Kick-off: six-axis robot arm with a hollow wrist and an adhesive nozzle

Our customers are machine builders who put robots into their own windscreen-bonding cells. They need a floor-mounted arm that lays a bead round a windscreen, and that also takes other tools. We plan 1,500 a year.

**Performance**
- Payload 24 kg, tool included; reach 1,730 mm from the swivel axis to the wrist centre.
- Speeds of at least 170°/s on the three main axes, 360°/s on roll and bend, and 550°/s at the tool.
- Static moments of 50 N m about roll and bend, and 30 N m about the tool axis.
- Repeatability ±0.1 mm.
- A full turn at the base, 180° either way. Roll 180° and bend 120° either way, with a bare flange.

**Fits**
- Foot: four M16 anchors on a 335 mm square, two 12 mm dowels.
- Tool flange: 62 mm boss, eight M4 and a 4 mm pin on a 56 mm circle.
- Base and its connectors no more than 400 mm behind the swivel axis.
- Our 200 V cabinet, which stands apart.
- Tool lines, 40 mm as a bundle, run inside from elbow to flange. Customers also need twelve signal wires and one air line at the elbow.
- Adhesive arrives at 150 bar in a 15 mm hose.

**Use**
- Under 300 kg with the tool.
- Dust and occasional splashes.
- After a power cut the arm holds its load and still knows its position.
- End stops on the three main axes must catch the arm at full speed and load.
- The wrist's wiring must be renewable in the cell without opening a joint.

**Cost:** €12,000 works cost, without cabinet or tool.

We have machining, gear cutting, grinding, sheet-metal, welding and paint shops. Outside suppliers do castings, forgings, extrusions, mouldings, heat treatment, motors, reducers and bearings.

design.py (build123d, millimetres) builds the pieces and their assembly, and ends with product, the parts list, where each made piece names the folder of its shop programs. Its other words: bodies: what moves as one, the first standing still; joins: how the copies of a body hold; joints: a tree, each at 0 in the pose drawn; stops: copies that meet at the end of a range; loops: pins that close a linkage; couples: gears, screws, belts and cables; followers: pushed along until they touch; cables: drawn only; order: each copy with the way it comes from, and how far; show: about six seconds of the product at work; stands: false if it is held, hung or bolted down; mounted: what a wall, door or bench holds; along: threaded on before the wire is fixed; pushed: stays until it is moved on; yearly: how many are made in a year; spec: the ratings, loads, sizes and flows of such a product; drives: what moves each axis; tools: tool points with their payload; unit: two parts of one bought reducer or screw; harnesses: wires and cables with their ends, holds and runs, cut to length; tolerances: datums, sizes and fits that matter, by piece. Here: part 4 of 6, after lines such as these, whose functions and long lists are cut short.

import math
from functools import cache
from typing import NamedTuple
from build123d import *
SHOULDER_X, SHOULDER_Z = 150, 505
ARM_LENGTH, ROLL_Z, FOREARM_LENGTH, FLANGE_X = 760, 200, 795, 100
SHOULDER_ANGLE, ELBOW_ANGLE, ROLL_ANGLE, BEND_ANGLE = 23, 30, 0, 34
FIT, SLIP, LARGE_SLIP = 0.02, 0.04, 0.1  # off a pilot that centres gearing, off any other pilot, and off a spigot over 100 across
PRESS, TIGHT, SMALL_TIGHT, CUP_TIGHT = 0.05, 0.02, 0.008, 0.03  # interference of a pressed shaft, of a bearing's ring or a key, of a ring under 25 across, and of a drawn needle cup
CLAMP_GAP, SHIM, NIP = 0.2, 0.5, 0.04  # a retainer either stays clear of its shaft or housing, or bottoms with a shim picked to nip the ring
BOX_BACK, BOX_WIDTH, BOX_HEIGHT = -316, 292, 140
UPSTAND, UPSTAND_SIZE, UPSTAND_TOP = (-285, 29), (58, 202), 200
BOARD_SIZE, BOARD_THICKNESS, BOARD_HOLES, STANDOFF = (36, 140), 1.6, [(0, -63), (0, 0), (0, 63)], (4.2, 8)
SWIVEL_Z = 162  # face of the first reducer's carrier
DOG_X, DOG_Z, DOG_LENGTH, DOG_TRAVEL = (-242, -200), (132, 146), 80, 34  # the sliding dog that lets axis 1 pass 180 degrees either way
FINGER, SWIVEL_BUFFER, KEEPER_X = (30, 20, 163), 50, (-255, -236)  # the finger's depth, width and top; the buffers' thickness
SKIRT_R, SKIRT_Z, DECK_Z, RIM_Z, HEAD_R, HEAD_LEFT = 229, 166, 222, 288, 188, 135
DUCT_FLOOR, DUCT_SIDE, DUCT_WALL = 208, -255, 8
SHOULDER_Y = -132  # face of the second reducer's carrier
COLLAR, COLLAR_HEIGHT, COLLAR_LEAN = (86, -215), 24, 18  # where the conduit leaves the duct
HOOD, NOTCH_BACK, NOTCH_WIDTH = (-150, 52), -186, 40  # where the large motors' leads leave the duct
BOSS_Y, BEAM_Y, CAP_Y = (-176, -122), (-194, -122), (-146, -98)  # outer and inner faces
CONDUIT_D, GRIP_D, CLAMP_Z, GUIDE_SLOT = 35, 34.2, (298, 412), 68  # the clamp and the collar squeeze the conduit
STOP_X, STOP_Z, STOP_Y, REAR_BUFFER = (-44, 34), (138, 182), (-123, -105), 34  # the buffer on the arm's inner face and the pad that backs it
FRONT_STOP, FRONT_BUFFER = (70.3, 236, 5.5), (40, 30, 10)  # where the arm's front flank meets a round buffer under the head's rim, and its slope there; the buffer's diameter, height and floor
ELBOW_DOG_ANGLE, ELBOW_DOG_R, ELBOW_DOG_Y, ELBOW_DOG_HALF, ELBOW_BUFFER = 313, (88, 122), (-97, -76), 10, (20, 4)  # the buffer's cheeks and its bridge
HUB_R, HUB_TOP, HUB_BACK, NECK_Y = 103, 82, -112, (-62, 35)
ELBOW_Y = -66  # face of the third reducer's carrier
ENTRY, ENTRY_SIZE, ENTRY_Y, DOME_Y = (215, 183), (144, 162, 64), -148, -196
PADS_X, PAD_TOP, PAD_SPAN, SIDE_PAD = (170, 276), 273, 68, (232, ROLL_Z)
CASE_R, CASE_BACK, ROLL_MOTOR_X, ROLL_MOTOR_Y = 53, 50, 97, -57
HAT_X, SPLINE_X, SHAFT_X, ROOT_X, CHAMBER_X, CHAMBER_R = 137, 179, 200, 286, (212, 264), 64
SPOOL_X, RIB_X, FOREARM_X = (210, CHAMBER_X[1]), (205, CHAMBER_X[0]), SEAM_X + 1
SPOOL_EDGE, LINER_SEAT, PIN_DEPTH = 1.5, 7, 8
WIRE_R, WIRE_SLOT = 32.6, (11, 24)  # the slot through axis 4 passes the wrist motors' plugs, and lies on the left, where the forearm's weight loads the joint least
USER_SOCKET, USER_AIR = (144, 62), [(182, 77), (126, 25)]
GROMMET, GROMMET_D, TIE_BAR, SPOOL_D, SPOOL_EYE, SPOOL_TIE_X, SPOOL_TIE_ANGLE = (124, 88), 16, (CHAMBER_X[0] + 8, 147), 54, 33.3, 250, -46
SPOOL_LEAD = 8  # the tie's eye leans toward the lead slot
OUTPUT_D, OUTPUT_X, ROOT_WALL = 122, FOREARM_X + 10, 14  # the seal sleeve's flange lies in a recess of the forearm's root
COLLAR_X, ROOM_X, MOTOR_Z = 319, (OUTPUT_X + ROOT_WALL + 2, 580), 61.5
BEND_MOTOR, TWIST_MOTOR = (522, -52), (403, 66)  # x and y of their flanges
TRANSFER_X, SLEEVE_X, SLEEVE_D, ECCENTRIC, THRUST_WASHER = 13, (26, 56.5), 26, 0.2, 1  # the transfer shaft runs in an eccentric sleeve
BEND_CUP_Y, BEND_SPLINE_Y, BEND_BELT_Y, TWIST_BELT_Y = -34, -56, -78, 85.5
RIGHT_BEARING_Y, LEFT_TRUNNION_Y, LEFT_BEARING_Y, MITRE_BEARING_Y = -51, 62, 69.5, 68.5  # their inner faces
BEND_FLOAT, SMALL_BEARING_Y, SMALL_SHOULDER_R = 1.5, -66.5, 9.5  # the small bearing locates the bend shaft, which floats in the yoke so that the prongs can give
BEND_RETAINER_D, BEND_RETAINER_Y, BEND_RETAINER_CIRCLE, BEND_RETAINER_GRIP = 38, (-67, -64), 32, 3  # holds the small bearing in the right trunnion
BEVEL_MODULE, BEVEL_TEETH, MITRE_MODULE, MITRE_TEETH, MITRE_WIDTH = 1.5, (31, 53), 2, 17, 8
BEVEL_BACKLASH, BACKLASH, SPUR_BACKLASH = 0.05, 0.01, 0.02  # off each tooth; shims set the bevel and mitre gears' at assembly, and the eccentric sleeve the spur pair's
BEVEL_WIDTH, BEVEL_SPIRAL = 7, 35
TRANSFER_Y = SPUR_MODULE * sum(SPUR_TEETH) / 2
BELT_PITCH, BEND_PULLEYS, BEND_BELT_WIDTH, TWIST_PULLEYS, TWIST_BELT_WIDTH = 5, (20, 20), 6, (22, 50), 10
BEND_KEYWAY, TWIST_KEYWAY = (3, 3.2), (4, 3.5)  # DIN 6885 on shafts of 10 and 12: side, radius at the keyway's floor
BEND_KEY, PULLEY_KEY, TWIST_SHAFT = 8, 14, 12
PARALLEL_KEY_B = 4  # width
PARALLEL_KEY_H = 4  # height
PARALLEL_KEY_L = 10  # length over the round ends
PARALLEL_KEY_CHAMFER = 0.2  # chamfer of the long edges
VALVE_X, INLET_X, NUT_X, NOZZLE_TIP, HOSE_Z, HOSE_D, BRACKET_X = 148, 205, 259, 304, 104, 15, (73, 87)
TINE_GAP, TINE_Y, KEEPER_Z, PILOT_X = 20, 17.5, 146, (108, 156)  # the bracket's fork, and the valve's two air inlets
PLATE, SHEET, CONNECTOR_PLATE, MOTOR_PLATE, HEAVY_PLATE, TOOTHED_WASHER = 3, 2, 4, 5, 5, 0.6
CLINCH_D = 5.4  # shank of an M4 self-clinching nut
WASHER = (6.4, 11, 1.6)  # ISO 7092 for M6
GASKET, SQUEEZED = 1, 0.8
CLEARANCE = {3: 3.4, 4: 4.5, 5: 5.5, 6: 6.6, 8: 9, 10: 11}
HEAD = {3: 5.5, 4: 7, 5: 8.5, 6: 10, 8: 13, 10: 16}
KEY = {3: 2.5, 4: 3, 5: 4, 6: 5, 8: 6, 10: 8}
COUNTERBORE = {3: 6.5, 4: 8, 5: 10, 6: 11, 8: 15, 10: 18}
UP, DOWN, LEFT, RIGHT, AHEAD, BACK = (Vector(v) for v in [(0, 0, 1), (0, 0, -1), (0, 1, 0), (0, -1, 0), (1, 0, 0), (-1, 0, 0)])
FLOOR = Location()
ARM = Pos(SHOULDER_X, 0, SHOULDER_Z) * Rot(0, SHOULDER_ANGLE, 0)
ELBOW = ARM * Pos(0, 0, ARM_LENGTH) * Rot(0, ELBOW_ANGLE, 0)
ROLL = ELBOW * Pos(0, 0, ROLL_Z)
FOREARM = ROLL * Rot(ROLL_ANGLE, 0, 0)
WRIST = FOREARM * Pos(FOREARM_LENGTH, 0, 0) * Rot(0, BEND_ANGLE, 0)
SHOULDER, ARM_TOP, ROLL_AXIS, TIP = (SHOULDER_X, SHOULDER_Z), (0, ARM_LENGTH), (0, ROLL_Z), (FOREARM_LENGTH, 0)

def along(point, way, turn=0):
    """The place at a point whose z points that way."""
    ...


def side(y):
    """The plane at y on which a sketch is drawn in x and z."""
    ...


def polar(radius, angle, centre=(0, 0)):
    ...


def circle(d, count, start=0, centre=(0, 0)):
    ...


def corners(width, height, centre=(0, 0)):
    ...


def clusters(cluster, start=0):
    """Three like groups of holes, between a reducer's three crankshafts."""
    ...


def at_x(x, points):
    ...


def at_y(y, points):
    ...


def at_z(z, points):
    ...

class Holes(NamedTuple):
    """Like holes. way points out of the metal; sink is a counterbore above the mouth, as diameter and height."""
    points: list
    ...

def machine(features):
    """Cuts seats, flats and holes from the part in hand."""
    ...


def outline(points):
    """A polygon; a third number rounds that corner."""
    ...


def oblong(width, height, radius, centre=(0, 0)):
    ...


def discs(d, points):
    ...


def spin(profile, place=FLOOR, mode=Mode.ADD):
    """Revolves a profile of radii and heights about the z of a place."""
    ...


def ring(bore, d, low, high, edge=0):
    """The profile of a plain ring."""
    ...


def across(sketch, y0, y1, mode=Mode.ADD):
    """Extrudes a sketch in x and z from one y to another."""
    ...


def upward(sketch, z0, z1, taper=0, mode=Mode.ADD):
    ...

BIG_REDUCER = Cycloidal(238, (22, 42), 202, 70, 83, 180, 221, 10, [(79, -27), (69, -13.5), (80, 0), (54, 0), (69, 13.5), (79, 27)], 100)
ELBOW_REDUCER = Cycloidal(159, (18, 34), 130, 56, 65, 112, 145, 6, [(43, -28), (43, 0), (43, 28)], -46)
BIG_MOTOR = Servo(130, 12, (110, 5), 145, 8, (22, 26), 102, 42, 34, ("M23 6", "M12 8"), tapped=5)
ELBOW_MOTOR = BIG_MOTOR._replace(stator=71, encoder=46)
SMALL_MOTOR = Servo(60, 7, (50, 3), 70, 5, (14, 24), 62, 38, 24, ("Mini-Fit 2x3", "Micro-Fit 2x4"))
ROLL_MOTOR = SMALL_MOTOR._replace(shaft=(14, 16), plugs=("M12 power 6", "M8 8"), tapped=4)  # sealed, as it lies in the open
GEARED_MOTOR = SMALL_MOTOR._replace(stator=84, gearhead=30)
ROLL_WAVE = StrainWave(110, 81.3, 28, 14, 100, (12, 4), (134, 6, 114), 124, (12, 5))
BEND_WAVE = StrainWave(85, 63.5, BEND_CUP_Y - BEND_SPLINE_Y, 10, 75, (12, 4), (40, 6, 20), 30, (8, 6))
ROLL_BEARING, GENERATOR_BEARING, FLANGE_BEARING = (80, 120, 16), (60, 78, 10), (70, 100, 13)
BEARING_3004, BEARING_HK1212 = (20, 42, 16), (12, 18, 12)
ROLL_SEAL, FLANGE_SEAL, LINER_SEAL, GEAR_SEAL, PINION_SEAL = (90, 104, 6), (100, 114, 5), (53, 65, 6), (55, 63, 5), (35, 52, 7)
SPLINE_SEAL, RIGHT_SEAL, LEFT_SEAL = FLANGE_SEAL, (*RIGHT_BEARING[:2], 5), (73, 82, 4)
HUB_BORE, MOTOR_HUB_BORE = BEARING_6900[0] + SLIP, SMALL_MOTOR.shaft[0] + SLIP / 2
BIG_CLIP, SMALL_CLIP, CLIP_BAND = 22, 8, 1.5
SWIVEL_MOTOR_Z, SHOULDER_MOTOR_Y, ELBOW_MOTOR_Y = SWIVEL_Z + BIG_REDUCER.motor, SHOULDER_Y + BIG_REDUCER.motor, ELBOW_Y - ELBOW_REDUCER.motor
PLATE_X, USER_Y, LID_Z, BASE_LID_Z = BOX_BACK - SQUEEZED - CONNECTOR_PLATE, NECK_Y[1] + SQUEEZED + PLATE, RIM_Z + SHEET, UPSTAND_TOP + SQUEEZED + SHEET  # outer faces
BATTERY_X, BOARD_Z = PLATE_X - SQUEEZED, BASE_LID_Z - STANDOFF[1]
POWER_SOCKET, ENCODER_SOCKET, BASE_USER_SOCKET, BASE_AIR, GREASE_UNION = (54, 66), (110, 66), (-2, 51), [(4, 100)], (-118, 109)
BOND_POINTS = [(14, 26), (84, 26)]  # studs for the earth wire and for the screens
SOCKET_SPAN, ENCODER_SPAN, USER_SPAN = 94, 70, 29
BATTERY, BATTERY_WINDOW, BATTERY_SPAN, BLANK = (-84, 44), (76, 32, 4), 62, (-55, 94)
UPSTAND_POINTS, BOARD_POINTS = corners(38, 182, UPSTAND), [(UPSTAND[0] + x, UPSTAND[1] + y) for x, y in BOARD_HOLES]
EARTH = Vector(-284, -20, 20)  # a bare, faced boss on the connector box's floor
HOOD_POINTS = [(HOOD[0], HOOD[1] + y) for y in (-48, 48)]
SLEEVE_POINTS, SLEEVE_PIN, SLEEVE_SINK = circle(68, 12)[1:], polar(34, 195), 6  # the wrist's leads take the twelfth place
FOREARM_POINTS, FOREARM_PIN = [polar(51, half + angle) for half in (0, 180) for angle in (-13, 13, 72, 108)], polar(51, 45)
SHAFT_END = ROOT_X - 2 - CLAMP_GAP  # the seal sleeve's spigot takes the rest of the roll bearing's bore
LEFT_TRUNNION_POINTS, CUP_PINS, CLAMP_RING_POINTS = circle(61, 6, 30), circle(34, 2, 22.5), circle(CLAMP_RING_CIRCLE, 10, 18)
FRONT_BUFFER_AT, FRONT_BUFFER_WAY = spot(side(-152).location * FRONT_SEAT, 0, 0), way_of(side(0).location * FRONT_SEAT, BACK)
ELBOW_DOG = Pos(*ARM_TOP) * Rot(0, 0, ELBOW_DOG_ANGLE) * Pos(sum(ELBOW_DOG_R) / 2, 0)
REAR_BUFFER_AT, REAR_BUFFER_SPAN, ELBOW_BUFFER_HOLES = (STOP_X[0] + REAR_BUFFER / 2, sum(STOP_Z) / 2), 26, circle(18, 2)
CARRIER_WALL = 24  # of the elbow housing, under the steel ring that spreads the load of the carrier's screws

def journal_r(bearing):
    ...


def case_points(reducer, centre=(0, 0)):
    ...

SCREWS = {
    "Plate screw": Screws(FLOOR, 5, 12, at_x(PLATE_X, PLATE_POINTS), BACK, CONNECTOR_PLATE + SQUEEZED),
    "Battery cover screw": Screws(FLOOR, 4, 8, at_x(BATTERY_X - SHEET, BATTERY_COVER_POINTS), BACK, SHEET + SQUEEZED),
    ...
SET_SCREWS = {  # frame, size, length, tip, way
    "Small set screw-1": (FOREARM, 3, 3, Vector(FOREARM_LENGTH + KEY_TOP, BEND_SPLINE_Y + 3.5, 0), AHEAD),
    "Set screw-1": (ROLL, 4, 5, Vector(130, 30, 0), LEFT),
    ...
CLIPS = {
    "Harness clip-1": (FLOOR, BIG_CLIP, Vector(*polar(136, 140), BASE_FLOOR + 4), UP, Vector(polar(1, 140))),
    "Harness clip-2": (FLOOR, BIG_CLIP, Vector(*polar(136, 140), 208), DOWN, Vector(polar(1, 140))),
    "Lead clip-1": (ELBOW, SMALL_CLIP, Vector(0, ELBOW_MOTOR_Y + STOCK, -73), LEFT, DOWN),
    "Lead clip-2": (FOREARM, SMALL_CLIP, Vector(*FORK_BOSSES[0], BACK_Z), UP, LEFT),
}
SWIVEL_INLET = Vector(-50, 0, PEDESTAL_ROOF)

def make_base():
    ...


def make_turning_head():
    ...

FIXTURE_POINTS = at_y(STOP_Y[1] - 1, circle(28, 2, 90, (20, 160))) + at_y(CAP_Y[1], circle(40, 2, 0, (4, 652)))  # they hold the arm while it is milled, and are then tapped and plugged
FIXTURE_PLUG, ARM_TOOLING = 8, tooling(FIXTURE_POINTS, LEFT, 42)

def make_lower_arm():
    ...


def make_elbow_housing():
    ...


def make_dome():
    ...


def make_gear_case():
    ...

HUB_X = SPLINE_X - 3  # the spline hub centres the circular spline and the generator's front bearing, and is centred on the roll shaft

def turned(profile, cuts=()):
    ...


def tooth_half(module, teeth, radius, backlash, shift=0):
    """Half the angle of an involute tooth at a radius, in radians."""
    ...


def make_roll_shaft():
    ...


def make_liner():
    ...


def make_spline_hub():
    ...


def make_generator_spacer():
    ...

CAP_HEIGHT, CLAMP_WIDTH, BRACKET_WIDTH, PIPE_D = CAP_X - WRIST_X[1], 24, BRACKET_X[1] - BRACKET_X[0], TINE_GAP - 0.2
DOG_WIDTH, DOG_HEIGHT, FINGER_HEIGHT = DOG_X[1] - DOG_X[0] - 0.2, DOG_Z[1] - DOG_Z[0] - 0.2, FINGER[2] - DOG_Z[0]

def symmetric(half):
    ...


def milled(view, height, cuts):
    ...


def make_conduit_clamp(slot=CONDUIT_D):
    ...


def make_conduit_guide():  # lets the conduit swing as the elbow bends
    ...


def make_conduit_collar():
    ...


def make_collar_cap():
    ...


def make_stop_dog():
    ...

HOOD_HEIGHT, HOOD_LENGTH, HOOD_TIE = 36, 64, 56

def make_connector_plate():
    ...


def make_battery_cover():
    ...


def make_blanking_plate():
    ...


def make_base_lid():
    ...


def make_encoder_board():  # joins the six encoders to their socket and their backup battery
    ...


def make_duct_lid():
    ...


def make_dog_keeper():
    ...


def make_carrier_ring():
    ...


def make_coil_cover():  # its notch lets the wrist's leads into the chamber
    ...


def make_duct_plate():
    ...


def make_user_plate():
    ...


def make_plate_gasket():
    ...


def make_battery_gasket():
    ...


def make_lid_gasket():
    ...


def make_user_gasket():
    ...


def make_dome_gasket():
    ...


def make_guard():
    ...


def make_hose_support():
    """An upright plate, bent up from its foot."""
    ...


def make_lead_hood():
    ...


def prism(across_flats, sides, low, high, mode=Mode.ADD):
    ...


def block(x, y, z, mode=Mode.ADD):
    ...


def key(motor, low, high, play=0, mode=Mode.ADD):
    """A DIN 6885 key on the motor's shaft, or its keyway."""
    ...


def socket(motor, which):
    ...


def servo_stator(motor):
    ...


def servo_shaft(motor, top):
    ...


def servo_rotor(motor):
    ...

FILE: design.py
def servo_brake(motor):
    with BuildPart() as brake:
        prism(motor.square - 1, 8, motor.stator, motor.stator + motor.brake)
        chamfer(brake.edges().group_by(Axis.Z)[-1], motor.square / 40)
        spin(ring(0, motor.shaft[0] + 2 * SLIP, 0, 200), mode=Mode.SUBTRACT)
        spin(ring(0, 0.65 * motor.square + 2, motor.stator + 8.5, motor.stator + 13.5), mode=Mode.SUBTRACT)
        socket(motor, 0)
    return brake.part


def servo_encoder(motor):
    low, big = motor.stator + motor.brake, motor.square > 100
    with BuildPart() as encoder:
        prism(72 if big else 56, 12 if big else 8, low, low + motor.encoder)
        chamfer(encoder.edges().group_by(Axis.Z)[-1], motor.square / 30)
        spin(ring(0, 0.4 * motor.square + 4, low, low + 12), mode=Mode.SUBTRACT)
        socket(motor, 1)
    return encoder.part


def make_gearhead_output():
    with BuildPart() as output:
        servo_shaft(GEARED_MOTOR, 10)
        spin(ring(0, 41, 8.1, GEARED_MOTOR.gearhead - 4.1))  # planet carrier
        spin(ring(0, GEARED_MOTOR.shaft[0] + 0.5, 13.5, GEARED_MOTOR.gearhead), mode=Mode.SUBTRACT)
    return output.part


# ---------------------------------------------------------------- Bought: reducers
BIG_PINION, ELBOW_PINION = 40, 110  # how far they reach from the motor's flange


def carrier_threads(reducer):
    return Holes(at_z(0, clusters(reducer.cluster)), DOWN, 10, 21, "tap", False)


def main_bearing_heights(reducer):
    return 26, reducer.spigot_top - 10


def reducer_case(reducer):
    r, bore, (low, high), top = (reducer.spigot - LARGE_SLIP) / 2, reducer.carrier / 2 + 0.5, reducer.flange, reducer.spigot_top
    first, second = main_bearing_heights(reducer)
    profile = [(bore, 6), (r, 6, 1), (r, low), (reducer.d / 2, low, 1), (reducer.d / 2, high, 0.5), (r, high),
               (r, top - 14), (r - 2.3, top - 14), (r - 2.3, top - 10), (r, top - 10), (r, top, 1),  # O-ring groove
               (bore, top), (bore, second), (bore - 4, second), (bore - 4, first + 8), (bore, first + 8)]  # pin ring
    return turned(profile, [Holes(at_z(high, case_points(reducer)), UP, CLEARANCE[reducer.case_screw], high - low)])


def reducer_carrier(reducer):
    r, (first, second) = (reducer.carrier - LARGE_SLIP) / 2, main_bearing_heights(reducer)
    profile = [(13, 0), (r, 0, 1), (r, first - 0.05), (r - 9, first - 0.05), (r - 9, first + 9), (r - 4.5, first + 9), (r - 4.5, second - 1), (r - 9, second - 1),  # the cycloid discs
               (r - 9, second + 8.05), (r - 3, second + 8.05), (r - 3, reducer.spigot_top), (r - 11, reducer.spigot_top), (r - 11, reducer.length, 1), (20, reducer.length),
               (20, reducer.length - 12), (13, reducer.length - 12)]
    return turned(profile, [carrier_threads(reducer), Holes(at_z(0, circle(reducer.carrier * 5 / 9, 3, 60)), DOWN, 20, reducer.length)])  # grease passes the three cranks


def main_bearing(reducer):
    return turned(ring(reducer.carrier - 18, reducer.carrier + 1, 0, 8, 0.5))


def case_o_ring(reducer):
    with BuildPart() as o_ring:
        with Locations((0, 0, reducer.spigot_top - 12)):
            Torus(reducer.spigot / 2 - 1, 1.5)
    return o_ring.part


def input_pinion(reach):
    """Sold with its reducer, bored and keyed for the motor."""
    teeth = [polar(r, k * 360 / 14 + angle) for k in range(14) for r, angle in [(8.6, -7.5), (10.5, -6.2), (12, -2.3), (12, 2.3), (10.5, 6.2), (8.6, 7.5)]]
    with BuildPart() as pinion:
        spin([(0, -reach), (8.4, -reach), (8.4, -28.5), (PINION_SEAL[0] / 2, -28.5, 1), (PINION_SEAL[0] / 2, -6, 0.5), (0, -6)])
        upward(outline(teeth), -reach, 11 - reach if reach < 50 else 18 - reach)
        spin([(0, -reach), (4.6, -reach), (4.6, 5 - reach), (2.75, 5 - reach), (2.75, -BIG_MOTOR.shaft[1]), (11.01, -BIG_MOTOR.shaft[1]), (11.01, 0), (0, 0)], mode=Mode.SUBTRACT)
        key(BIG_MOTOR, 1 - BIG_MOTOR.shaft[1], 0, 0.01, Mode.SUBTRACT)
    return pinion.part


def circular_spline(wave):
    count, size = wave.screws
    return turned(ring(wave.pitch_d + 0.6, wave.d - FIT, wave.seat, wave.seat + wave.width, 0.3), [Holes(at_z(wave.seat, circle(wave.circle, count)), DOWN, CLEARANCE[size], wave.width)])


def make_bend_flexspline():
    (boss, height, bore), (count, size), r, top = BEND_WAVE.boss, BEND_WAVE.boss_screws, BEND_WAVE.pitch_d / 2, BEND_WAVE.seat + BEND_WAVE.width - 0.5
    profile = [(bore / 2, 0), (boss / 2, 0), (boss / 2, 2), (r, 2, 1), (r, top), (r - 0.8, top), (r - 0.8, 2.8, 0.6), (boss / 2, 2.8), (boss / 2, height), (bore / 2, height)]
    return turned(profile, [Holes(at_z(0, circle(BEND_WAVE.boss_circle, count)), DOWN, CLEARANCE[size], height), Holes(at_z(0, CUP_PINS), DOWN, 3 + FIT, height)])


def make_roll_flexspline():
    """A silk hat: its diaphragm runs outward to the brim, and leaves the middle free for the passage."""
    (brim, height, bore), (count, size), r, top = ROLL_WAVE.boss, ROLL_WAVE.boss_screws, ROLL_WAVE.pitch_d / 2, ROLL_WAVE.seat + ROLL_WAVE.width - 0.5
    profile = [(bore / 2, 0), ((brim - FIT) / 2, 0, 0.3), ((brim - FIT) / 2, height, 0.3), (bore / 2, height), (bore / 2, 2.8), (r, 2.8, 0.6), (r, top), (r - 0.8, top), (r - 0.8, 2, 1), (bore / 2, 2)]
    return turned(profile, [Holes(at_z(0, circle(ROLL_WAVE.boss_circle, count, 15)), DOWN, CLEARANCE[size], height)])


def make_roll_generator():
    """The cam with its flexible bearing, on a hollow shaft; the collar keeps the cam stiff."""
    r, journal, back = ROLL_WAVE.pitch_d / 2 - 0.85, journal_r(GENERATOR_BEARING), CASE_BACK + 10 - HAT_X
    return turned([(27, back), (journal, back, 0.5), (journal, 0), (37, 0, 0.5), (37, 27), (31, 27), (31, 29), (r, 29, 0.5), (r, 41, 0.5), (32.5, 41), (32.5, 43.5), (journal, 43.5), (journal, 53.5, 0.5), (27, 53.5)])


def side_thread(radius, z, size, bore):
    """A set screw's thread, from a hub of that radius (negative: opposite the key) into its bore."""
    return Holes([Vector(radius, 0, z)], AHEAD if radius > 0 else BACK, size, abs(radius) - bore / 2 + 0.5, "tap", False)


HUB_THREADS = {
    "Bend generator": side_thread(10.5, 18.5, 3, 10), "Bevel wheel": side_thread(36, 33, 4, 60),
    "Bend motor pulley": side_thread(-13, -10, 4, 14), "Bend pulley": side_thread(-16, 0, 4, 10), "Twist motor pulley": side_thread(-13, -11, 4, 14),
    "Mitre shaft": Holes([Vector(0, 0, 36)], UP, 4, 12, "tap", False),
}


def hub_keyway(size):
    """Cuts the keyway right through the hub in hand."""
    block((0, sum(size) + 0.2), (-size[0] / 2 - 0.01, size[0] / 2 + 0.01), (-40, 40), Mode.SUBTRACT)


def make_parallel_key_key():
    with BuildPart() as key:
        with BuildSketch():
            SlotOverall(PARALLEL_KEY_L, PARALLEL_KEY_B)
        extrude(amount=PARALLEL_KEY_H)
        chamfer(key.faces().sort_by(Axis.Z)[0].edges() + key.faces().sort_by(Axis.Z)[-1].edges(), PARALLEL_KEY_CHAMFER)
    return key.part


def parallel_key(size, length, corner):
    with BuildPart() as bar:
        extrude(oblong(size[0], length, corner), size[0])
    return bar.part


def make_bend_generator():
    """Its plug is dished, 1 clear of the bend retainer"""
    r, dish, boss, floor = BEND_WAVE.pitch_d / 2 - 0.85, BEND_RETAINER_D / 2 + 1, SMALL_SHOULDER_R - 1, BEND_CUP_Y - BEND_RETAINER_Y[1] - 1
    with BuildPart() as generator:
        spin([(HUB_BORE / 2, 14), (10.5, 14, 0.5), (10.5, 22.5), (r, 22.5, 0.5), (r, 31.5, 0.5), (dish, 31.5), (dish, floor), (boss, floor), (boss, 31.5),
              (7, 31.5), (7, 32.5), (HUB_BORE / 2, 32.5)])
        hub_keyway(BEND_KEYWAY)
        machine([HUB_THREADS["Bend generator"]])
    return generator.part


# ---------------------------------------------------------------- Bought: bevel gears, pulleys and belts
def bevel_teeth(module, teeth, mate, width, backlash, start, body, spiral=0):
    """Bevel teeth with the cones' apex at the origin and a gap's heel at the angle start, on a body that runs from the heel round to the toe."""
    cone, distance = math.atan2(teeth, mate), module * math.hypot(teeth, mate) / 2
    virtual, toe = teeth / math.cos(cone), 1 - width / distance

    def heel(height, share=1):  # radius and z on the back cone
        return share * (distance * math.sin(cone) + height * math.cos(cone)), share * (distance * math.cos(cone) - height * math.sin(cone))

    flank = []
    for height in [module * h for h in (-1.25, -0.4, 0.3, 1.25)]:
        half = tooth_half(module, virtual, module * virtual / 2 + height, backlash) / math.cos(cone)
        r, z = heel(height)
        flank.append((r / z, 180 / teeth - math.degrees(half)))
    gap = flank + [(slope, -angle) for slope, angle in reversed(flank)]

    def twist(slope, z):  # of a logarithmic spiral
        return math.degrees(math.tan(math.radians(spiral)) * math.log(z * math.hypot(1, slope) / distance) / math.sin(cone))

    low, high, steps = heel(1.3 * module, toe)[1] - 0.5, heel(-1.3 * module)[1] + 0.2, 4 if spiral else 1
    with BuildPart() as cutter:
        loft([Plane.XY.offset(z) * outline([polar(slope * z, angle + twist(slope, z)) for slope, angle in gap]) for z in [low + (high - low) * k / steps for k in range(steps + 1)]], ruled=not spiral)
    spin([heel(-1.6 * module, toe), heel(module, toe), heel(module), heel(-1.6 * module), *body])
    add([Rot(0, 0, start + k * 360 / teeth) * cutter.part for k in range(teeth)], mode=Mode.SUBTRACT)


PINION_FLOOR, PINION_WEB = -ROLL_MOTOR_Y - ROLL_MOTOR.shaft[1] - SHIM, 3  # a screw draws the pinion and its shim against the end of the motor's shaft


def make_bevel_pinion():
    bore, hole, sink, seat = MOTOR_HUB_BORE / 2, CLEARANCE[4] / 2, COUNTERBORE[4] / 2, PINION_FLOOR - PINION_WEB
    body = [(20, 44), (14, 44), (14, 53), (bore, 53), (bore, PINION_FLOOR), (hole, PINION_FLOOR), (hole, seat), (sink, seat), (sink, 35.5)]
    with BuildPart() as pinion:
        bevel_teeth(BEVEL_MODULE, *BEVEL_TEETH, BEVEL_WIDTH, BEVEL_BACKLASH, 180, body, -BEVEL_SPIRAL)
        key(ROLL_MOTOR, PINION_FLOOR + 1, 55, 0.01, Mode.SUBTRACT)
    return pinion.part


def make_bevel_wheel():
    bore = GENERATOR_BEARING[0] / 2
    with BuildPart() as wheel:
        bevel_teeth(BEVEL_MODULE, *reversed(BEVEL_TEETH), BEVEL_WIDTH, BEVEL_BACKLASH, 180, [(39, 28), (36, 28), (36, 38), (32.5, 38), (32.5, 40), (bore, 40), (bore, 20), (32.5, 20)], BEVEL_SPIRAL)
        machine([HUB_THREADS["Bevel wheel"]])
    return wheel.part


def make_mitre_wheel():
    bore, end = (TWIST_SHAFT - TIGHT) / 2, SLEEVE_X[0] - THRUST_WASHER
    with BuildPart() as wheel:
        bevel_teeth(MITRE_MODULE, MITRE_TEETH, MITRE_TEETH, MITRE_WIDTH, BACKLASH, 180 / MITRE_TEETH, [(13, 20), (11, 20), (11, end), (bore, end, 0.3), (bore, TRANSFER_X)])
        hub_keyway(TWIST_KEYWAY)
    return wheel.part


def make_mitre_shaft():
    back, (width, floor), end = MITRE_BEARING_Y - SHIM - TRANSFER_Y, TWIST_KEYWAY, HUB_THREADS["Mitre shaft"].points[0].Z
    with BuildPart() as shaft:
        bevel_teeth(MITRE_MODULE, MITRE_TEETH, MITRE_TEETH, MITRE_WIDTH, BACKLASH, BEND_ANGLE, [(13, back), (TWIST_SHAFT / 2, back), (TWIST_SHAFT / 2, end, 0.5), (0, end), (0, TRANSFER_X)])
        block((floor, TWIST_SHAFT), ((TIGHT - width) / 2, (width - TIGHT) / 2), (end - PULLEY_KEY, end), Mode.SUBTRACT)
        machine([HUB_THREADS["Mitre shaft"]])
    return shaft.part


class Belt:
    """An AT5 belt from a motor to the wrist's axis, in the forearm's side view."""

    def __init__(self, motor, pulleys, width):
        self.centres, self.pulleys, self.width = [(motor[0], MOTOR_Z), TIP], pulleys, width
        self.radii = first, second = [teeth * BELT_PITCH / (2 * math.pi) for teeth in pulleys]
        span = Vector(TIP) - Vector(self.centres[0])
        heading, spread = math.degrees(math.atan2(span.Y, span.X)), math.degrees(math.acos((first - second) / span.length))
        self.upper, self.lower, self.run = heading + spread, heading - spread, span.length * math.sin(math.radians(spread))
        self.wraps = [first * math.radians(360 - 2 * spread), second * math.radians(2 * spread)]
        self.length = 2 * self.run + sum(self.wraps)
        self.teeth = round(self.length / BELT_PITCH)

    def point(self, s, out):
        """The point s along the loop, clockwise from where it leaves the motor's pulley, and so far outside the pitch line."""
        for start, end, angle in [(0, 1, self.upper), (1, 0, self.lower)]:
            if s <= self.run:
                return polar(s, angle - 90, polar(self.radii[start] + out, angle, self.centres[start]))
            s -= self.run
            if s <= self.wraps[end] or not end:
                return polar(self.radii[end] + out, angle - math.degrees(s / self.radii[end]), self.centres[end])
            s -= self.wraps[end]

    def phase(self, pulley):
        """The angle at which a tooth lies in that pulley."""
        pitch = self.length / self.teeth
        middle = self.run + self.wraps[1] / 2 if pulley else self.length - self.wraps[0] / 2
        reach = Vector(self.point((int(middle / pitch) + 0.5) * pitch, 0)) - Vector(self.centres[pulley])
        return math.degrees(math.atan2(reach.Y, reach.X))


BEND_BELT, TWIST_BELT = Belt(BEND_MOTOR, BEND_PULLEYS, BEND_BELT_WIDTH), Belt(TWIST_MOTOR, TWIST_PULLEYS, TWIST_BELT_WIDTH)


def toothed_belt(belt):
    tooth = [(-1.6, -0.6), (-1.15, -1.7), (1.15, -1.7), (1.6, -0.6)]
    back = [belt.point(s, 0.9) for s in (0, belt.run, belt.run + belt.wraps[1] / 2, belt.run + belt.wraps[1], belt.length - belt.wraps[0], belt.length - belt.wraps[0] / 2)]
    with BuildPart() as loop:
        with BuildSketch(Plane.XY.offset(-belt.width / 2)):
            with BuildLine():
                Line(*back[:2])
                ThreePointArc(*back[1:4])
                Line(*back[3:5])
                ThreePointArc(*back[4:], back[0])
            make_face()
            Polygon(*[belt.point((k + 0.5) * belt.length / belt.teeth + s, out) for k in range(belt.teeth) for s, out in tooth], align=None, mode=Mode.SUBTRACT)
        extrude(amount=belt.width)
    return loop.part


def pulley_rim(belt, driven, hand):
    """Its middle plane lies on z = 0 and z points out of the forearm; hand is -1 on the left side."""
    r, teeth, half = belt.radii[driven] - 0.62, belt.pulleys[driven], belt.width / 2 + 0.2
    groove = outline([(r + 0.3, -2.05), (r + 0.3, 2.05), (r - 1.25, 1.3), (r - 1.25, -1.3)])
    spin(ring(0, 2 * r, -half, half))
    extrude([Pos(0, 0, -half) * Rot(0, 0, hand * belt.phase(driven) + k * 360 / teeth) * groove for k in range(teeth)], 2 * half, mode=Mode.SUBTRACT)
    for low in [-half - 0.6] if driven else [-half - 0.6, half]:  # the belt slides off the driven pulley's open side
        spin(ring(0, 2 * r + 4, low, low + 0.6))


def motor_pulley(name, belt, hand):
    with BuildPart() as wheel:
        pulley_rim(belt, False, hand)
        spin(ring(0, 26, -15.2, 0))
        spin(ring(0, MOTOR_HUB_BORE, -20, 20), mode=Mode.SUBTRACT)
        key(SMALL_MOTOR, -20, 20, 0.01, Mode.SUBTRACT)
        machine([HUB_THREADS[name]])
    return wheel.part


def make_bend_pulley():
    with BuildPart() as wheel:
        pulley_rim(BEND_BELT, True, 1)
        spin(ring(0, 14, -5.5, 0))
        spin(ring(0, HUB_BORE, -20, 20), mode=Mode.SUBTRACT)
        hub_keyway(BEND_KEYWAY)
        machine([HUB_THREADS["Bend pulley"]])
    return wheel.part


def make_twist_pulley():
    """Its hub reaches through the bearing; the end screw draws gear, shim, inner ring and pulley together."""
    near, far = MITRE_BEARING_Y - TWIST_BELT_Y, MITRE_BEARING_Y + BEARING_3004[2] - TWIST_BELT_Y
    with BuildPart() as wheel:
        pulley_rim(TWIST_BELT, True, -1)
        spin([(0, -10), (35, -10), (35, 1.2), (13, 1.2), (13, far), (0, far)], mode=Mode.SUBTRACT)
        spin([(0, near + CLAMP_GAP), (BEARING_3004[0] / 2, near + CLAMP_GAP, 0.5), (BEARING_3004[0] / 2, far), (0, far)])
        spin([(0, -20), ((TWIST_SHAFT + FIT) / 2, -20), ((TWIST_SHAFT + FIT) / 2, far), (7.7, far), (7.7, 10), (0, 10)], mode=Mode.SUBTRACT)
        block((0, sum(TWIST_KEYWAY) + 0.1), (-TWIST_KEYWAY[0] / 2, TWIST_KEYWAY[0] / 2), (-20, 10), Mode.SUBTRACT)
        upward(Rot(0, 0, BEND_ANGLE) * discs(COUNTERBORE[4], LEFT_TRUNNION_POINTS), 0, 10, mode=Mode.SUBTRACT)
    return wheel.part


# ---------------------------------------------------------------- Bought: bearings, seals, fasteners and fittings
def raceway(size, gap):
    bore, d, width = size
    r, groove = bore / 2 + 0.17 * (d - bore) + gap, width / 5
    return [(r, 0), (r, width / 2 - groove), (r + groove, width / 2), (r, width / 2 + groove), (r, width)]


@cache
def inner_ring(size):
    return turned([(size[0] / 2, size[2], 0.3), (size[0] / 2, 0, 0.3), *raceway(size, 0)])


@cache
def outer_ring(size):
    """With the rolling elements and the two seals, which lie a little below its faces."""
    bore, d, width = size
    race, land = raceway(size, SLIP), d / 2 - 0.15 * (d - bore)
    return turned([(race[0][0], 0.3), *race[1:-1], (race[0][0], width - 0.3), (land, width - 0.3), (land, width), (d / 2, width, 0.3), (d / 2, 0, 0.3), (land, 0), (land, 0.3)])


def lip_seal(size):
    bore, d, width = size
    section = [(0.25, 0), (1.02, 0), (1.02, 1), (0.75, 1), (0.75, 0.3), (0.45, 0.3), (0.45, 0.9), (0.2, 0.9), (-0.03, 0.7), (-0.03, 0.55), (0.25, 0.25)]  # rim and lip press
    return turned([(bore / 2 + a * (d - bore) / 2, b * width) for a, b in section])


@cache
def cap_screw(d, length):
    with BuildPart() as screw:
        spin([(0, -length), (d / 2, -length, 0.4), (d / 2, 0), (HEAD[d] / 2, 0), (HEAD[d] / 2, d, d / 10), (0, d)])
        prism(KEY[d], 6, 0.45 * d, d, Mode.SUBTRACT)
    return screw.part


@cache
def set_screw(d, length):
    with BuildPart() as screw:
        spin([(0, -length), (d / 2, -length, 0.5), (d / 2, 0), (0, 0)])
        prism(d / 2, 6, -0.4 * length, 0, Mode.SUBTRACT)
    return screw.part


CUP_PIN, DIAMOND_HEAD = ring(0, 3 + TIGHT / 2, 0, 10, 0.3), 3 - SLIP
CUP_PIN_PLACES = [WRIST * Plane((x, BEND_CUP_Y + 5, z), x_dir=(x, 0, z), z_dir=RIGHT).location for x, z in CUP_PINS]


def make_diamond_pin():
    """Where it stands in the flexspline it is relieved toward the round pin and away from it, so that it only clocks the cup"""
    with BuildPart() as pin:
        spin([*CUP_PIN[:2], (CUP_PIN[1][0], 5), (DIAMOND_HEAD / 2, 5), (DIAMOND_HEAD / 2, 10, 0.3), (0, 10)])
        with BuildSketch(Plane.XY.offset(5)):
            Rectangle(6, 6)
            Polygon((1.2, 0), (0, 2.2), (-1.2, 0), (0, -2.2), align=None, mode=Mode.SUBTRACT)
        extrude(amount=5, mode=Mode.SUBTRACT)
    return pin.part


def make_grease_nipple():
    with BuildPart() as nipple:
        spin([(0, -5), (3, -5, 0.4), (3, 3), (2.2, 4), (2.2, 6), (3.25, 7.5), (2, 10), (0, 10)])
        prism(7, 6, 0, 3)
    return nipple.part


def make_clinch_nut():
    return turned([(2, -0.9), (CLINCH_D / 2, -0.9), (CLINCH_D / 2, 0), (3.95, 0), (3.95, 2), (2, 2)])


def make_swivel_buffer():
    with BuildPart() as buffer:
        extrude(symmetric([((DOG_X[1] - DOG_X[0]) / 2, 0), ((DOG_X[1] - DOG_X[0]) / 2, SWIVEL_BUFFER, 8.5)]), DOG_HEIGHT)
    return buffer.part


def make_rear_buffer():
    grip = SCREWS["Rear buffer screw"].grip
    return milled(oblong(REAR_BUFFER, STOP_Z[1] - STOP_Z[0], 2), STOP_Y[1] - STOP_Y[0], [Holes(at_z(grip, circle(REAR_BUFFER_SPAN, 2, 90)), UP, CLEARANCE[5], grip, sink=(9, 8))])


def make_front_buffer():
    d, height, floor = FRONT_BUFFER
    return turned([(0, 0), (d / 2, 0), (d / 2, height, 3), (0, height)], [Holes([UP * floor], UP, CLEARANCE[8], floor, sink=(COUNTERBORE[8], height))])


def make_elbow_buffer():
    (cheek, bridge), half = ELBOW_BUFFER, (ELBOW_DOG_R[1] - ELBOW_DOG_R[0]) / 2
    with BuildPart() as buffer:
        upward(oblong(2 * half, 2 * (ELBOW_DOG_HALF + cheek), 2), -bridge, ELBOW_DOG_Y[1] - ELBOW_DOG_Y[0] - 1)
        block((-half, half), (-ELBOW_DOG_HALF, ELBOW_DOG_HALF), (0, 30), Mode.SUBTRACT)
        upward(discs(CLEARANCE[5], ELBOW_BUFFER_HOLES), -bridge, 0, mode=Mode.SUBTRACT)
    return buffer.part


def make_grease_union():
    with BuildPart() as union:
        spin([(0, -20), (5, -20), (5, -10), (6, -10), (6, 0), (0, 0)])
        prism(17, 6, 0, 7)
        spin([(0, -20), (2, -20), (2, 1), (3, 1), (3, 7), (0, 7)], mode=Mode.SUBTRACT)
    return union.part


def make_grease_fitting():
    with BuildPart() as fitting:
        spin([(0, -6), (3, -6, 0.4), (3, 0), (5, 0), (5, 18, 0.5), (0, 18)])
        prism(11, 6, 0, 10)
        spin(ring(0, 3.5, -6, 18), mode=Mode.SUBTRACT)
    return fitting.part


def make_grommet():
    return turned([(3.4, -9), (GROMMET_D / 2, -9, 0.8), (GROMMET_D / 2, 0), (11, 0), (11, 3, 1), (6, 3), (5, 10), (3.4, 10)])


def make_lead_bush():
    with BuildPart() as bush:
        extrude(oblong(*WIRE_SLOT, WIRE_SLOT[0] / 2 - 0.1), OUTPUT_X - FOREARM_X)
        spin(ring(0, 9.4, 0, OUTPUT_X - FOREARM_X), mode=Mode.SUBTRACT)
    return bush.part


def make_edge_grommet():
    def notch(more):
        return oblong(200 + 2 * more, NOTCH_WIDTH + 2 * more, 12 + more, (100, 0))

    with BuildPart() as strip:
        upward(notch(3) - notch(-1.5), -1.5, SHEET + 1.5)
        upward(notch(4) - notch(0), 0.1, SHEET - 0.1, mode=Mode.SUBTRACT)
        block((-5, 80), (-NOTCH_WIDTH, NOTCH_WIDTH), (-2, SHEET + 2), Mode.INTERSECT)
    return strip.part


def make_spool_tie():
    with BuildPart() as tie:
        spin(ring(SPOOL_D, SPOOL_D + 3, -3.8, 3.8))
        spin(ring(9.2, 12.4, -3.8, 3.8), Pos(SPOOL_EYE, 0) * Rot(SPOOL_LEAD - 90, 0, 0))
    return tie.part


def p_clip(d):
    with BuildPart() as clip:
        centre = (d / 2 + 8, d / 2 + CLIP_BAND)
        across(discs(d + 2 * CLIP_BAND - 0.2, [centre]), -6, 6)
        block((-6, centre[0]), (-6, 6), (0, CLIP_BAND + 0.5))
        across(discs(d, [centre]), -6, 6, Mode.SUBTRACT)
        spin(ring(0, CLEARANCE[5], 0, 3), mode=Mode.SUBTRACT)
    return clip.part


def bulkhead_socket(span, rows, pin):
    """A rectangular housing with a two-screw flange, and its insert with four contacts to a row; z points out of the plate."""
    with BuildPart() as housing:
        upward(symmetric([(4, -span / 2 - 6, 6), (20, 9 - span / 2, 10), (20, span / 2 - 9, 10), (4, span / 2 + 6, 6)]), 0, 4)
        upward(oblong(36, span - 12, 9), 4, 22)
        upward(oblong(31, span - 15, 3), -10, 0)
        upward(oblong(30, span - 18, 6), 10, 22, mode=Mode.SUBTRACT)
        with BuildSketch(Plane.XY.offset(10)):
            with GridLocations(7, 7, 4, rows):
                Circle(pin / 2)
        extrude(amount=8)
        for way in (AHEAD, BACK):  # latch pins
            spin(ring(0, 7, 17, 25, 0.5), along((0, 0, 14), way))
        upward(discs(CLEARANCE[4], circle(span, 2, 90)), 0, 4, mode=Mode.SUBTRACT)
    return housing.part


def make_user_socket():
    with BuildPart() as housing:
        upward(oblong(37, 37, 4), 0, 3)
        spin([(0, -12), (13, -12), (13, 0), (14.5, 0), (14.5, 8), (16.5, 8, 1), (16.5, 22, 2), (0, 22)])  # with its cap
        upward(discs(CLEARANCE[3], corners(USER_SPAN, USER_SPAN)), 0, 3, mode=Mode.SUBTRACT)
    return housing.part


def make_air_port():
    with BuildPart() as port:
        spin([(0, -14), (6, -14), (6, -10), (10, -10), (10, 1), (8, 1), (8, 15, 1), (0, 15)])  # Rc 3/8, plugged
        prism(22, 6, 0, 11)
        prism(8, 6, 10, 15, Mode.SUBTRACT)
    return port.part


def hex_nut(d, across_flats, height):
    with BuildPart() as nut:
        prism(across_flats, 6, 0, height)
        spin(ring(0, d, 0, height), mode=Mode.SUBTRACT)
    return nut.part


BATTERY_THREADS = Holes(at_z(0, circle(BATTERY_SPAN, 2)), DOWN, 3, 6, "tap", False)


def make_battery():
    with BuildPart() as battery:
        upward(oblong(72, 28, 5), 0, 34)
        block((-4, 4), (-3.1, 3.1), (28.5, 34), Mode.SUBTRACT)
        machine([BATTERY_THREADS])
    return battery.part


# ---------------------------------------------------------------- Bought: the swivelling adhesive valve, z from the wrist centre
def make_valve_body():
    with BuildPart() as body:
        spin([(12.04, VALVE_X + 1.1), (35, VALVE_X + 1.1, 2), (35, 163), (31, 163), (31, 165), (38, 165, 1), (38, 181, 1), (28, 181), (28, 221), (34, 221, 1), (34, 231.9, 1), (12.04, 231.9)])
        block((-14, 14), (30, 48), (167, 180))  # port block
        spin(ring(0, 10, 30, 45, 0.5), along((0, 0, PILOT_X[1]), RIGHT))  # push-in air fitting
        upward(discs(7, circle(56, 4, 45)), 231, 235)
        inlet = along((0, 0, INLET_X), LEFT)
        spin([(0, 20), (14, 20), (14, 42), (10, 42), (10, HOSE_Z), (0, HOSE_Z)], inlet)
        for low in (46, 70):
            extrude(inlet * (Plane.XY.offset(low) * outline(circle(29, 6))), 14)
        upward(oblong(26, 26, 4, (0, HOSE_Z)), INLET_X - 15, INLET_X + 20)  # hose elbow
        spin(ring(0, PIPE_D, BRACKET_X[0] - 4, INLET_X), Pos(0, HOSE_Z))
        for low, high in [(92, 106), (124, 140), (172, 186)]:
            upward(outline(circle(26, 6, 0, (0, HOSE_Z))), low, high)
        spin(ring(0, 10, BRACKET_X[0] - 4, INLET_X + 6), Pos(0, HOSE_Z), Mode.SUBTRACT)
        spin(ring(0, 9, 0, HOSE_Z), inlet, Mode.SUBTRACT)
        spin(ring(0, 32, INLET_X - 6, INLET_X + 6), mode=Mode.SUBTRACT)
    return body.part

def make_valve_spindle():
    with BuildPart() as spindle:
        spin([(0, 120), (12.5 - SLIP / 2, 120, 1), (12.5 - SLIP / 2, VALVE_X - 1), (17, VALVE_X - 1), (17, VALVE_X + 1), (12, VALVE_X + 1), (12, 232), (15, 232), (15, 236), (9, 236),
              (9, NUT_X), (4, NUT_X), (4, NUT_X + 8), (0, NUT_X + 8)])
        prism(24, 6, 238, 254)
        spin(ring(0, 14, PILOT_X[0], 121, 0.5))  # rotary air fitting
        block((11.5, 14), (-8, 8), (128, 140), Mode.SUBTRACT)
        spin(ring(0, 5, INLET_X - 5, NUT_X + 8), mode=Mode.SUBTRACT)
        spin(ring(0, 7, -14, 14), along((0, 0, INLET_X), LEFT), Mode.SUBTRACT)
    return spindle.part


# ---------------------------------------------------------------- Places
SWIVEL_HUB, SHOULDER_HUB = along((0, 0, SWIVEL_Z), UP), along((SHOULDER_X, SHOULDER_Y, SHOULDER_Z), LEFT)
ELBOW_HUB = ARM * along((0, ELBOW_Y, ARM_LENGTH), RIGHT)
FORK = FOREARM * Pos(FOREARM_LENGTH, 0, 0)
MOTORS = [  # the flanges of motors 1 to 6, turned so that x looks out of their sockets
    along((0, 0, SWIVEL_MOTOR_Z), UP, 135),
    along((SHOULDER_X, SHOULDER_MOTOR_Y, SHOULDER_Z), LEFT, 180),
    ELBOW * along((0, ELBOW_MOTOR_Y, 0), LEFT, 180),
    ROLL * along((ROLL_MOTOR_X, ROLL_MOTOR_Y, 0), RIGHT, 270),
    FOREARM * along((*BEND_MOTOR, MOTOR_Z), LEFT, 180),
    FOREARM * along((*TWIST_MOTOR, MOTOR_Z), RIGHT, 180),
]
HALF_TURN = Rot(0, 0, 180)


def on_x(frame, x, way=AHEAD, y=0):
    return frame * along((x, y, 0), way)


def on_y(frame, y):
    return frame * along((0, y, 0), LEFT if y > 0 else RIGHT)


def screws(name):
    group = SCREWS[name]
    return [group.frame * along(point, group.way) * cap_screw(group.d, group.length) for point in group.points]


def set_screws(name):
    return [frame * along(tip + way * length, way) * set_screw(d, length) for copy, (frame, d, length, tip, way) in SET_SCREWS.items() if copy.startswith(name)]


def clip_places(name=""):
    return [frame * Plane(point, x_dir=toward, z_dir=way).location for copy, (frame, _, point, way, toward) in CLIPS.items() if copy.startswith(name)]


def each(places, piece):
    return [place * piece for place in places]


if __name__ == "__main__":
    big_hubs, big_motors = (SWIVEL_HUB, SHOULDER_HUB), MOTORS[:2]
    generator_bearings, bevel_pinion = [on_x(ROLL, CASE_BACK + 10), on_x(ROLL, SPLINE_X + 1.5)], on_x(ROLL, ROLL_MOTOR_X, RIGHT)
    bend_shaft, mitre_shaft, transfer_shaft = on_y(FORK, BEND_CUP_Y + 3), on_y(FORK, TRANSFER_Y), on_x(WRIST, TRANSFER_X, y=TRANSFER_Y)
    bend_bearing, left_bearing, pulley_end = on_y(FORK, SMALL_BEARING_Y), on_y(FORK, LEFT_BEARING_Y), on_y(FORK, MITRE_BEARING_Y + BEARING_3004[2])
    bonds, grease_union = [along(point, AHEAD) for point in at_x(PLATE_X + CONNECTOR_PLATE, BOND_POINTS)], along((PLATE_X, *GREASE_UNION), BACK)
    air_ports = [along(point, BACK) for point in at_x(PLATE_X, BASE_AIR)] + [ELBOW * along(point, LEFT) for point in at_y(USER_Y, USER_AIR)]
    user_sockets = [along((PLATE_X, *BASE_USER_SOCKET), BACK), ELBOW * along(at_y(USER_Y, [USER_SOCKET])[0], LEFT)]
    assembly = Compound(children=[
        FLOOR * make_base(),  # Base-1
        on_x(FLOOR, PLATE_X) * make_connector_plate(),  # Connector plate-1
        on_x(FLOOR, BOX_BACK - GASKET) * make_plate_gasket(),  # Plate gasket-1
        on_x(FLOOR, BATTERY_X - SHEET) * make_battery_cover(),  # Battery cover-1
        on_x(FLOOR, PLATE_X - GASKET) * make_battery_gasket(),  # Battery gasket-1
        on_x(FLOOR, PLATE_X - SHEET) * make_blanking_plate(),  # Blanking plate-1
        Pos(0, 0, BASE_LID_Z - SHEET) * make_base_lid(),  # Base lid-1
        Pos(0, 0, UPSTAND_TOP) * make_lid_gasket(),  # Lid gasket-1
        *each([along(point, DOWN) for point in at_z(BASE_LID_Z, BOARD_POINTS)], turned(ring(3, STANDOFF[0], 0, STANDOFF[1]))),  # Standoff
        along((*UPSTAND, BOARD_Z), DOWN, 180) * make_encoder_board(),  # Encoder board-1
        along((BATTERY_X, *BATTERY), AHEAD) * make_battery(),  # Battery-1
        along((PLATE_X, *POWER_SOCKET), BACK) * bulkhead_socket(SOCKET_SPAN, 10, 2.5),  # Main socket-1
        along((PLATE_X, *ENCODER_SOCKET), BACK) * bulkhead_socket(ENCODER_SPAN, 6, 1.6),  # Encoder socket-1
        *each([Pos(EARTH), *bonds], turned(ring(5.3, 10, 0, TOOTHED_WASHER))),  # Toothed washer
        *each([place * Pos(0, 0, TOOTHED_WASHER + 1) for place in bonds], hex_nut(5, 8, 4.7)),  # Bond nut
        grease_union * make_grease_union(),  # Grease union-1
        grease_union * Pos(0, 0, -CONNECTOR_PLATE - 4) * hex_nut(12, 17, 4),  # Union nut-1
        along(SWIVEL_INLET, DOWN) * make_grease_fitting(),  # Grease fitting-1
        Pos(sum(DOG_X) / 2, 0, DOG_Z[0]) * make_stop_dog(),  # Stop dog-1
        *each([along((sum(DOG_X) / 2, 0, DOG_Z[0]), UP, turn) * Pos(0, DOG_LENGTH / 2 + DOG_TRAVEL) for turn in (0, 180)], make_swivel_buffer()),  # Swivel buffer
        Pos(0, 0, DOG_Z[1]) * make_dog_keeper(),  # Dog keeper-1
        *each(user_sockets, make_user_socket()),  # User socket
        *each(air_ports, make_air_port()),  # Air port
        *each([place * Pos(0, 0, -plate - 5) for place, plate in zip(air_ports, [CONNECTOR_PLATE, PLATE, PLATE])], hex_nut(20, 24, 5)),  # Air nut
        *each(big_hubs, reducer_case(BIG_REDUCER)),  # Big reducer case
        *each([SWIVEL_HUB, ARM * along((0, SHOULDER_Y, 0), LEFT, 90)], reducer_carrier(BIG_REDUCER)),  # Big reducer carrier
        *each([hub * Pos(0, 0, z) for hub in big_hubs for z in main_bearing_heights(BIG_REDUCER)], main_bearing(BIG_REDUCER)),  # Big main bearing
        *each(big_hubs, case_o_ring(BIG_REDUCER)),  # Big O-ring
        *each(big_motors, input_pinion(BIG_PINION)),  # Big pinion
        *each([motor * along((0, 0, 5 - BIG_PINION), DOWN) for motor in big_motors], cap_screw(5, 20)),  # Big pinion screw
        *each(big_motors, servo_stator(BIG_MOTOR)),  # Big motor stator
        *each(big_motors, servo_rotor(BIG_MOTOR)),  # Big motor rotor
        *each(big_motors, servo_brake(BIG_MOTOR)),  # Big motor brake
        *each(big_motors, servo_encoder(BIG_MOTOR)),  # Big motor encoder
        FLOOR * make_turning_head(),  # Turning head-1
        Pos(0, 0, RIM_Z) * make_duct_lid(),  # Duct lid-1
        Pos(NOTCH_BACK, HOOD[1], RIM_Z) * make_edge_grommet(),  # Edge grommet-1
        on_y(FLOOR, DUCT_SIDE) * make_duct_plate(),  # Duct plate-1
        along((HOOD[0] - HOOD_LENGTH / 2, HOOD[1], LID_Z), AHEAD) * make_lead_hood(),  # Lead hood-1
        *each([along(point, DOWN) for point in at_z(RIM_Z, HOOD_POINTS)], make_clinch_nut()),  # Hood nut
        Pos(*COLLAR, LID_Z) * make_conduit_collar(),  # Conduit collar-1
        Pos(*COLLAR, LID_Z) * make_collar_cap(),  # Collar cap-1
        along(FRONT_BUFFER_AT, FRONT_BUFFER_WAY) * make_front_buffer(),  # Front buffer-1
        ARM * along(at_y(STOP_Y[0], [REAR_BUFFER_AT])[0], LEFT) * make_rear_buffer(),  # Rear buffer-1
        ARM * side(ELBOW_DOG_Y[1]).location * ELBOW_DOG * make_elbow_buffer(),  # Elbow buffer-1
        ARM * make_lower_arm(),  # Lower arm-1
        *each([ARM * along(point + RIGHT * 4, LEFT) for point in FIXTURE_POINTS], set_screw(FIXTURE_PLUG, FIXTURE_PLUG)),  # Fixture plug
        ARM * Pos(0, BEAM_Y[0], CLAMP_Z[0] - CLAMP_WIDTH / 2) * make_conduit_clamp(),  # Conduit clamp-1
        ARM * Pos(0, BEAM_Y[0], CLAMP_Z[1] - CLAMP_WIDTH / 2) * make_conduit_guide(),  # Conduit guide-1
        ARM * make_guard(),  # Guard-1
        ELBOW_HUB * reducer_case(ELBOW_REDUCER),  # Elbow reducer case-1
        on_y(ELBOW, ELBOW_Y) * reducer_carrier(ELBOW_REDUCER),  # Elbow reducer carrier-1
        *each([ELBOW_HUB * Pos(0, 0, z) for z in main_bearing_heights(ELBOW_REDUCER)], main_bearing(ELBOW_REDUCER)),  # Elbow main bearing
        ELBOW_HUB * case_o_ring(ELBOW_REDUCER),  # Elbow O-ring-1
        MOTORS[2] * input_pinion(ELBOW_PINION),  # Elbow pinion-1
        MOTORS[2] * along((0, 0, 5 - ELBOW_PINION), DOWN) * cap_screw(5, 90),  # Elbow pinion screw-1
        on_y(ELBOW, ELBOW_MOTOR_Y - 13) * lip_seal(PINION_SEAL),  # Pinion seal-1
        MOTORS[2] * servo_stator(ELBOW_MOTOR),  # Elbow motor stator-1
        MOTORS[2] * servo_rotor(ELBOW_MOTOR),  # Elbow motor rotor-1
        MOTORS[2] * servo_brake(ELBOW_MOTOR),  # Elbow motor brake-1
        MOTORS[2] * servo_encoder(ELBOW_MOTOR),  # Elbow motor encoder-1
        ELBOW * make_elbow_housing(),  # Elbow housing-1
        ELBOW * along((0, ELBOW_Y + CARRIER_WALL, 0), LEFT) * make_carrier_ring(),  # Carrier ring-1
        ELBOW * side(-CHAMBER_R).location * make_coil_cover(),  # Coil cover-1
        ELBOW * make_dome(),  # Dome-1
        ELBOW * side(ENTRY_Y).location * make_dome_gasket(),  # Dome gasket-1
        ELBOW * along((0, USER_Y, 0), RIGHT) * make_user_plate(),  # User plate-1
        ELBOW * side(NECK_Y[1] + GASKET).location * make_user_gasket(),  # User gasket-1
        ELBOW * along((PADS_X[1], 0, PAD_TOP), RIGHT) * make_hose_support(),  # Hose support-1
        ROLL * make_gear_case(),  # Gear case-1
        MOTORS[3] * servo_stator(ROLL_MOTOR),  # Roll motor stator-1
        MOTORS[3] * Rot(0, 0, 90) * servo_rotor(ROLL_MOTOR),  # Roll motor rotor-1
        MOTORS[3] * servo_brake(ROLL_MOTOR),  # Roll motor brake-1
        MOTORS[3] * servo_encoder(ROLL_MOTOR),  # Roll motor encoder-1
        MOTORS[4] * servo_stator(SMALL_MOTOR),  # Small motor stator-1
        MOTORS[4] * HALF_TURN * servo_rotor(SMALL_MOTOR),  # Small motor rotor-1
        MOTORS[4] * servo_brake(SMALL_MOTOR),  # Small motor brake-1
        MOTORS[4] * servo_encoder(SMALL_MOTOR),  # Small motor encoder-1
        bevel_pinion * make_bevel_pinion(),  # Bevel pinion-1
        bevel_pinion * Pos(0, 0, PINION_FLOOR) * turned(ring(5, 13, 0, SHIM)),  # Pinion shim-1
        bevel_pinion * along((0, 0, PINION_FLOOR - PINION_WEB), DOWN) * cap_screw(ROLL_MOTOR.tapped, 12),  # Roll pinion screw-1
        on_x(ROLL, ROLL_MOTOR_X) * make_bevel_wheel(),  # Bevel wheel-1
        on_x(ROLL, CASE_BACK + 20) * make_generator_spacer(),  # Generator spacer-1
        *each(generator_bearings, inner_ring(GENERATOR_BEARING)),  # Generator bearing inner
        *each(generator_bearings, outer_ring(GENERATOR_BEARING)),  # Generator bearing outer
        *each([place * Pos(0, 0, z) for place, z in zip(generator_bearings, (-SHIM, GENERATOR_BEARING[2]))], turned(ring(73, GENERATOR_BEARING[1] - 0.2, 0, SHIM))),  # Generator shim
        on_x(ROLL, HAT_X) * make_roll_generator(),  # Roll generator-1
        on_x(ROLL, HAT_X) * make_roll_flexspline(),  # Roll flexspline-1
        on_x(FOREARM, HAT_X) * circular_spline(ROLL_WAVE),  # Roll circular spline-1
        on_x(FOREARM, HUB_X) * make_spline_hub(),  # Spline hub-1
        on_x(ROLL, SHAFT_X - 3, BACK) * lip_seal(SPLINE_SEAL),  # Spline seal-1
        on_x(FOREARM, SHAFT_X) * make_roll_shaft(),  # Roll shaft-1
        on_x(FOREARM, SPOOL_TIE_X) * Rot(0, 0, SPOOL_TIE_ANGLE) * make_spool_tie(),  # Spool tie-1
        on_x(FOREARM * Pos(0, WIRE_R), FOREARM_X) * make_lead_bush(),  # Lead bush-1
        *each([on_x(FOREARM, x - PIN_DEPTH) * Pos(*pin) for x, pin in [(SHAFT_END, SLEEVE_PIN), (OUTPUT_X, FOREARM_PIN)]], turned(ring(0, 5 + TIGHT / 2, 0, 2 * PIN_DEPTH, 0.4))),  # Forearm pin
        *each([on_x(FOREARM, OUTPUT_X + ROOT_WALL) * Pos(*point) for point in FOREARM_POINTS], turned(ring(*WASHER[:2], 0, WASHER[2]))),  # Forearm washer
        on_x(FOREARM, CASE_BACK) * make_liner(),  # Liner-1
        on_x(ROLL, CASE_BACK + 3) * lip_seal(LINER_SEAL),  # Liner seal-1
        on_x(ROLL, ROOT_X, BACK) * inner_ring(ROLL_BEARING),  # Roll bearing inner-1
        on_x(ROLL, ROOT_X, BACK) * outer_ring(ROLL_BEARING),  # Roll bearing outer-1
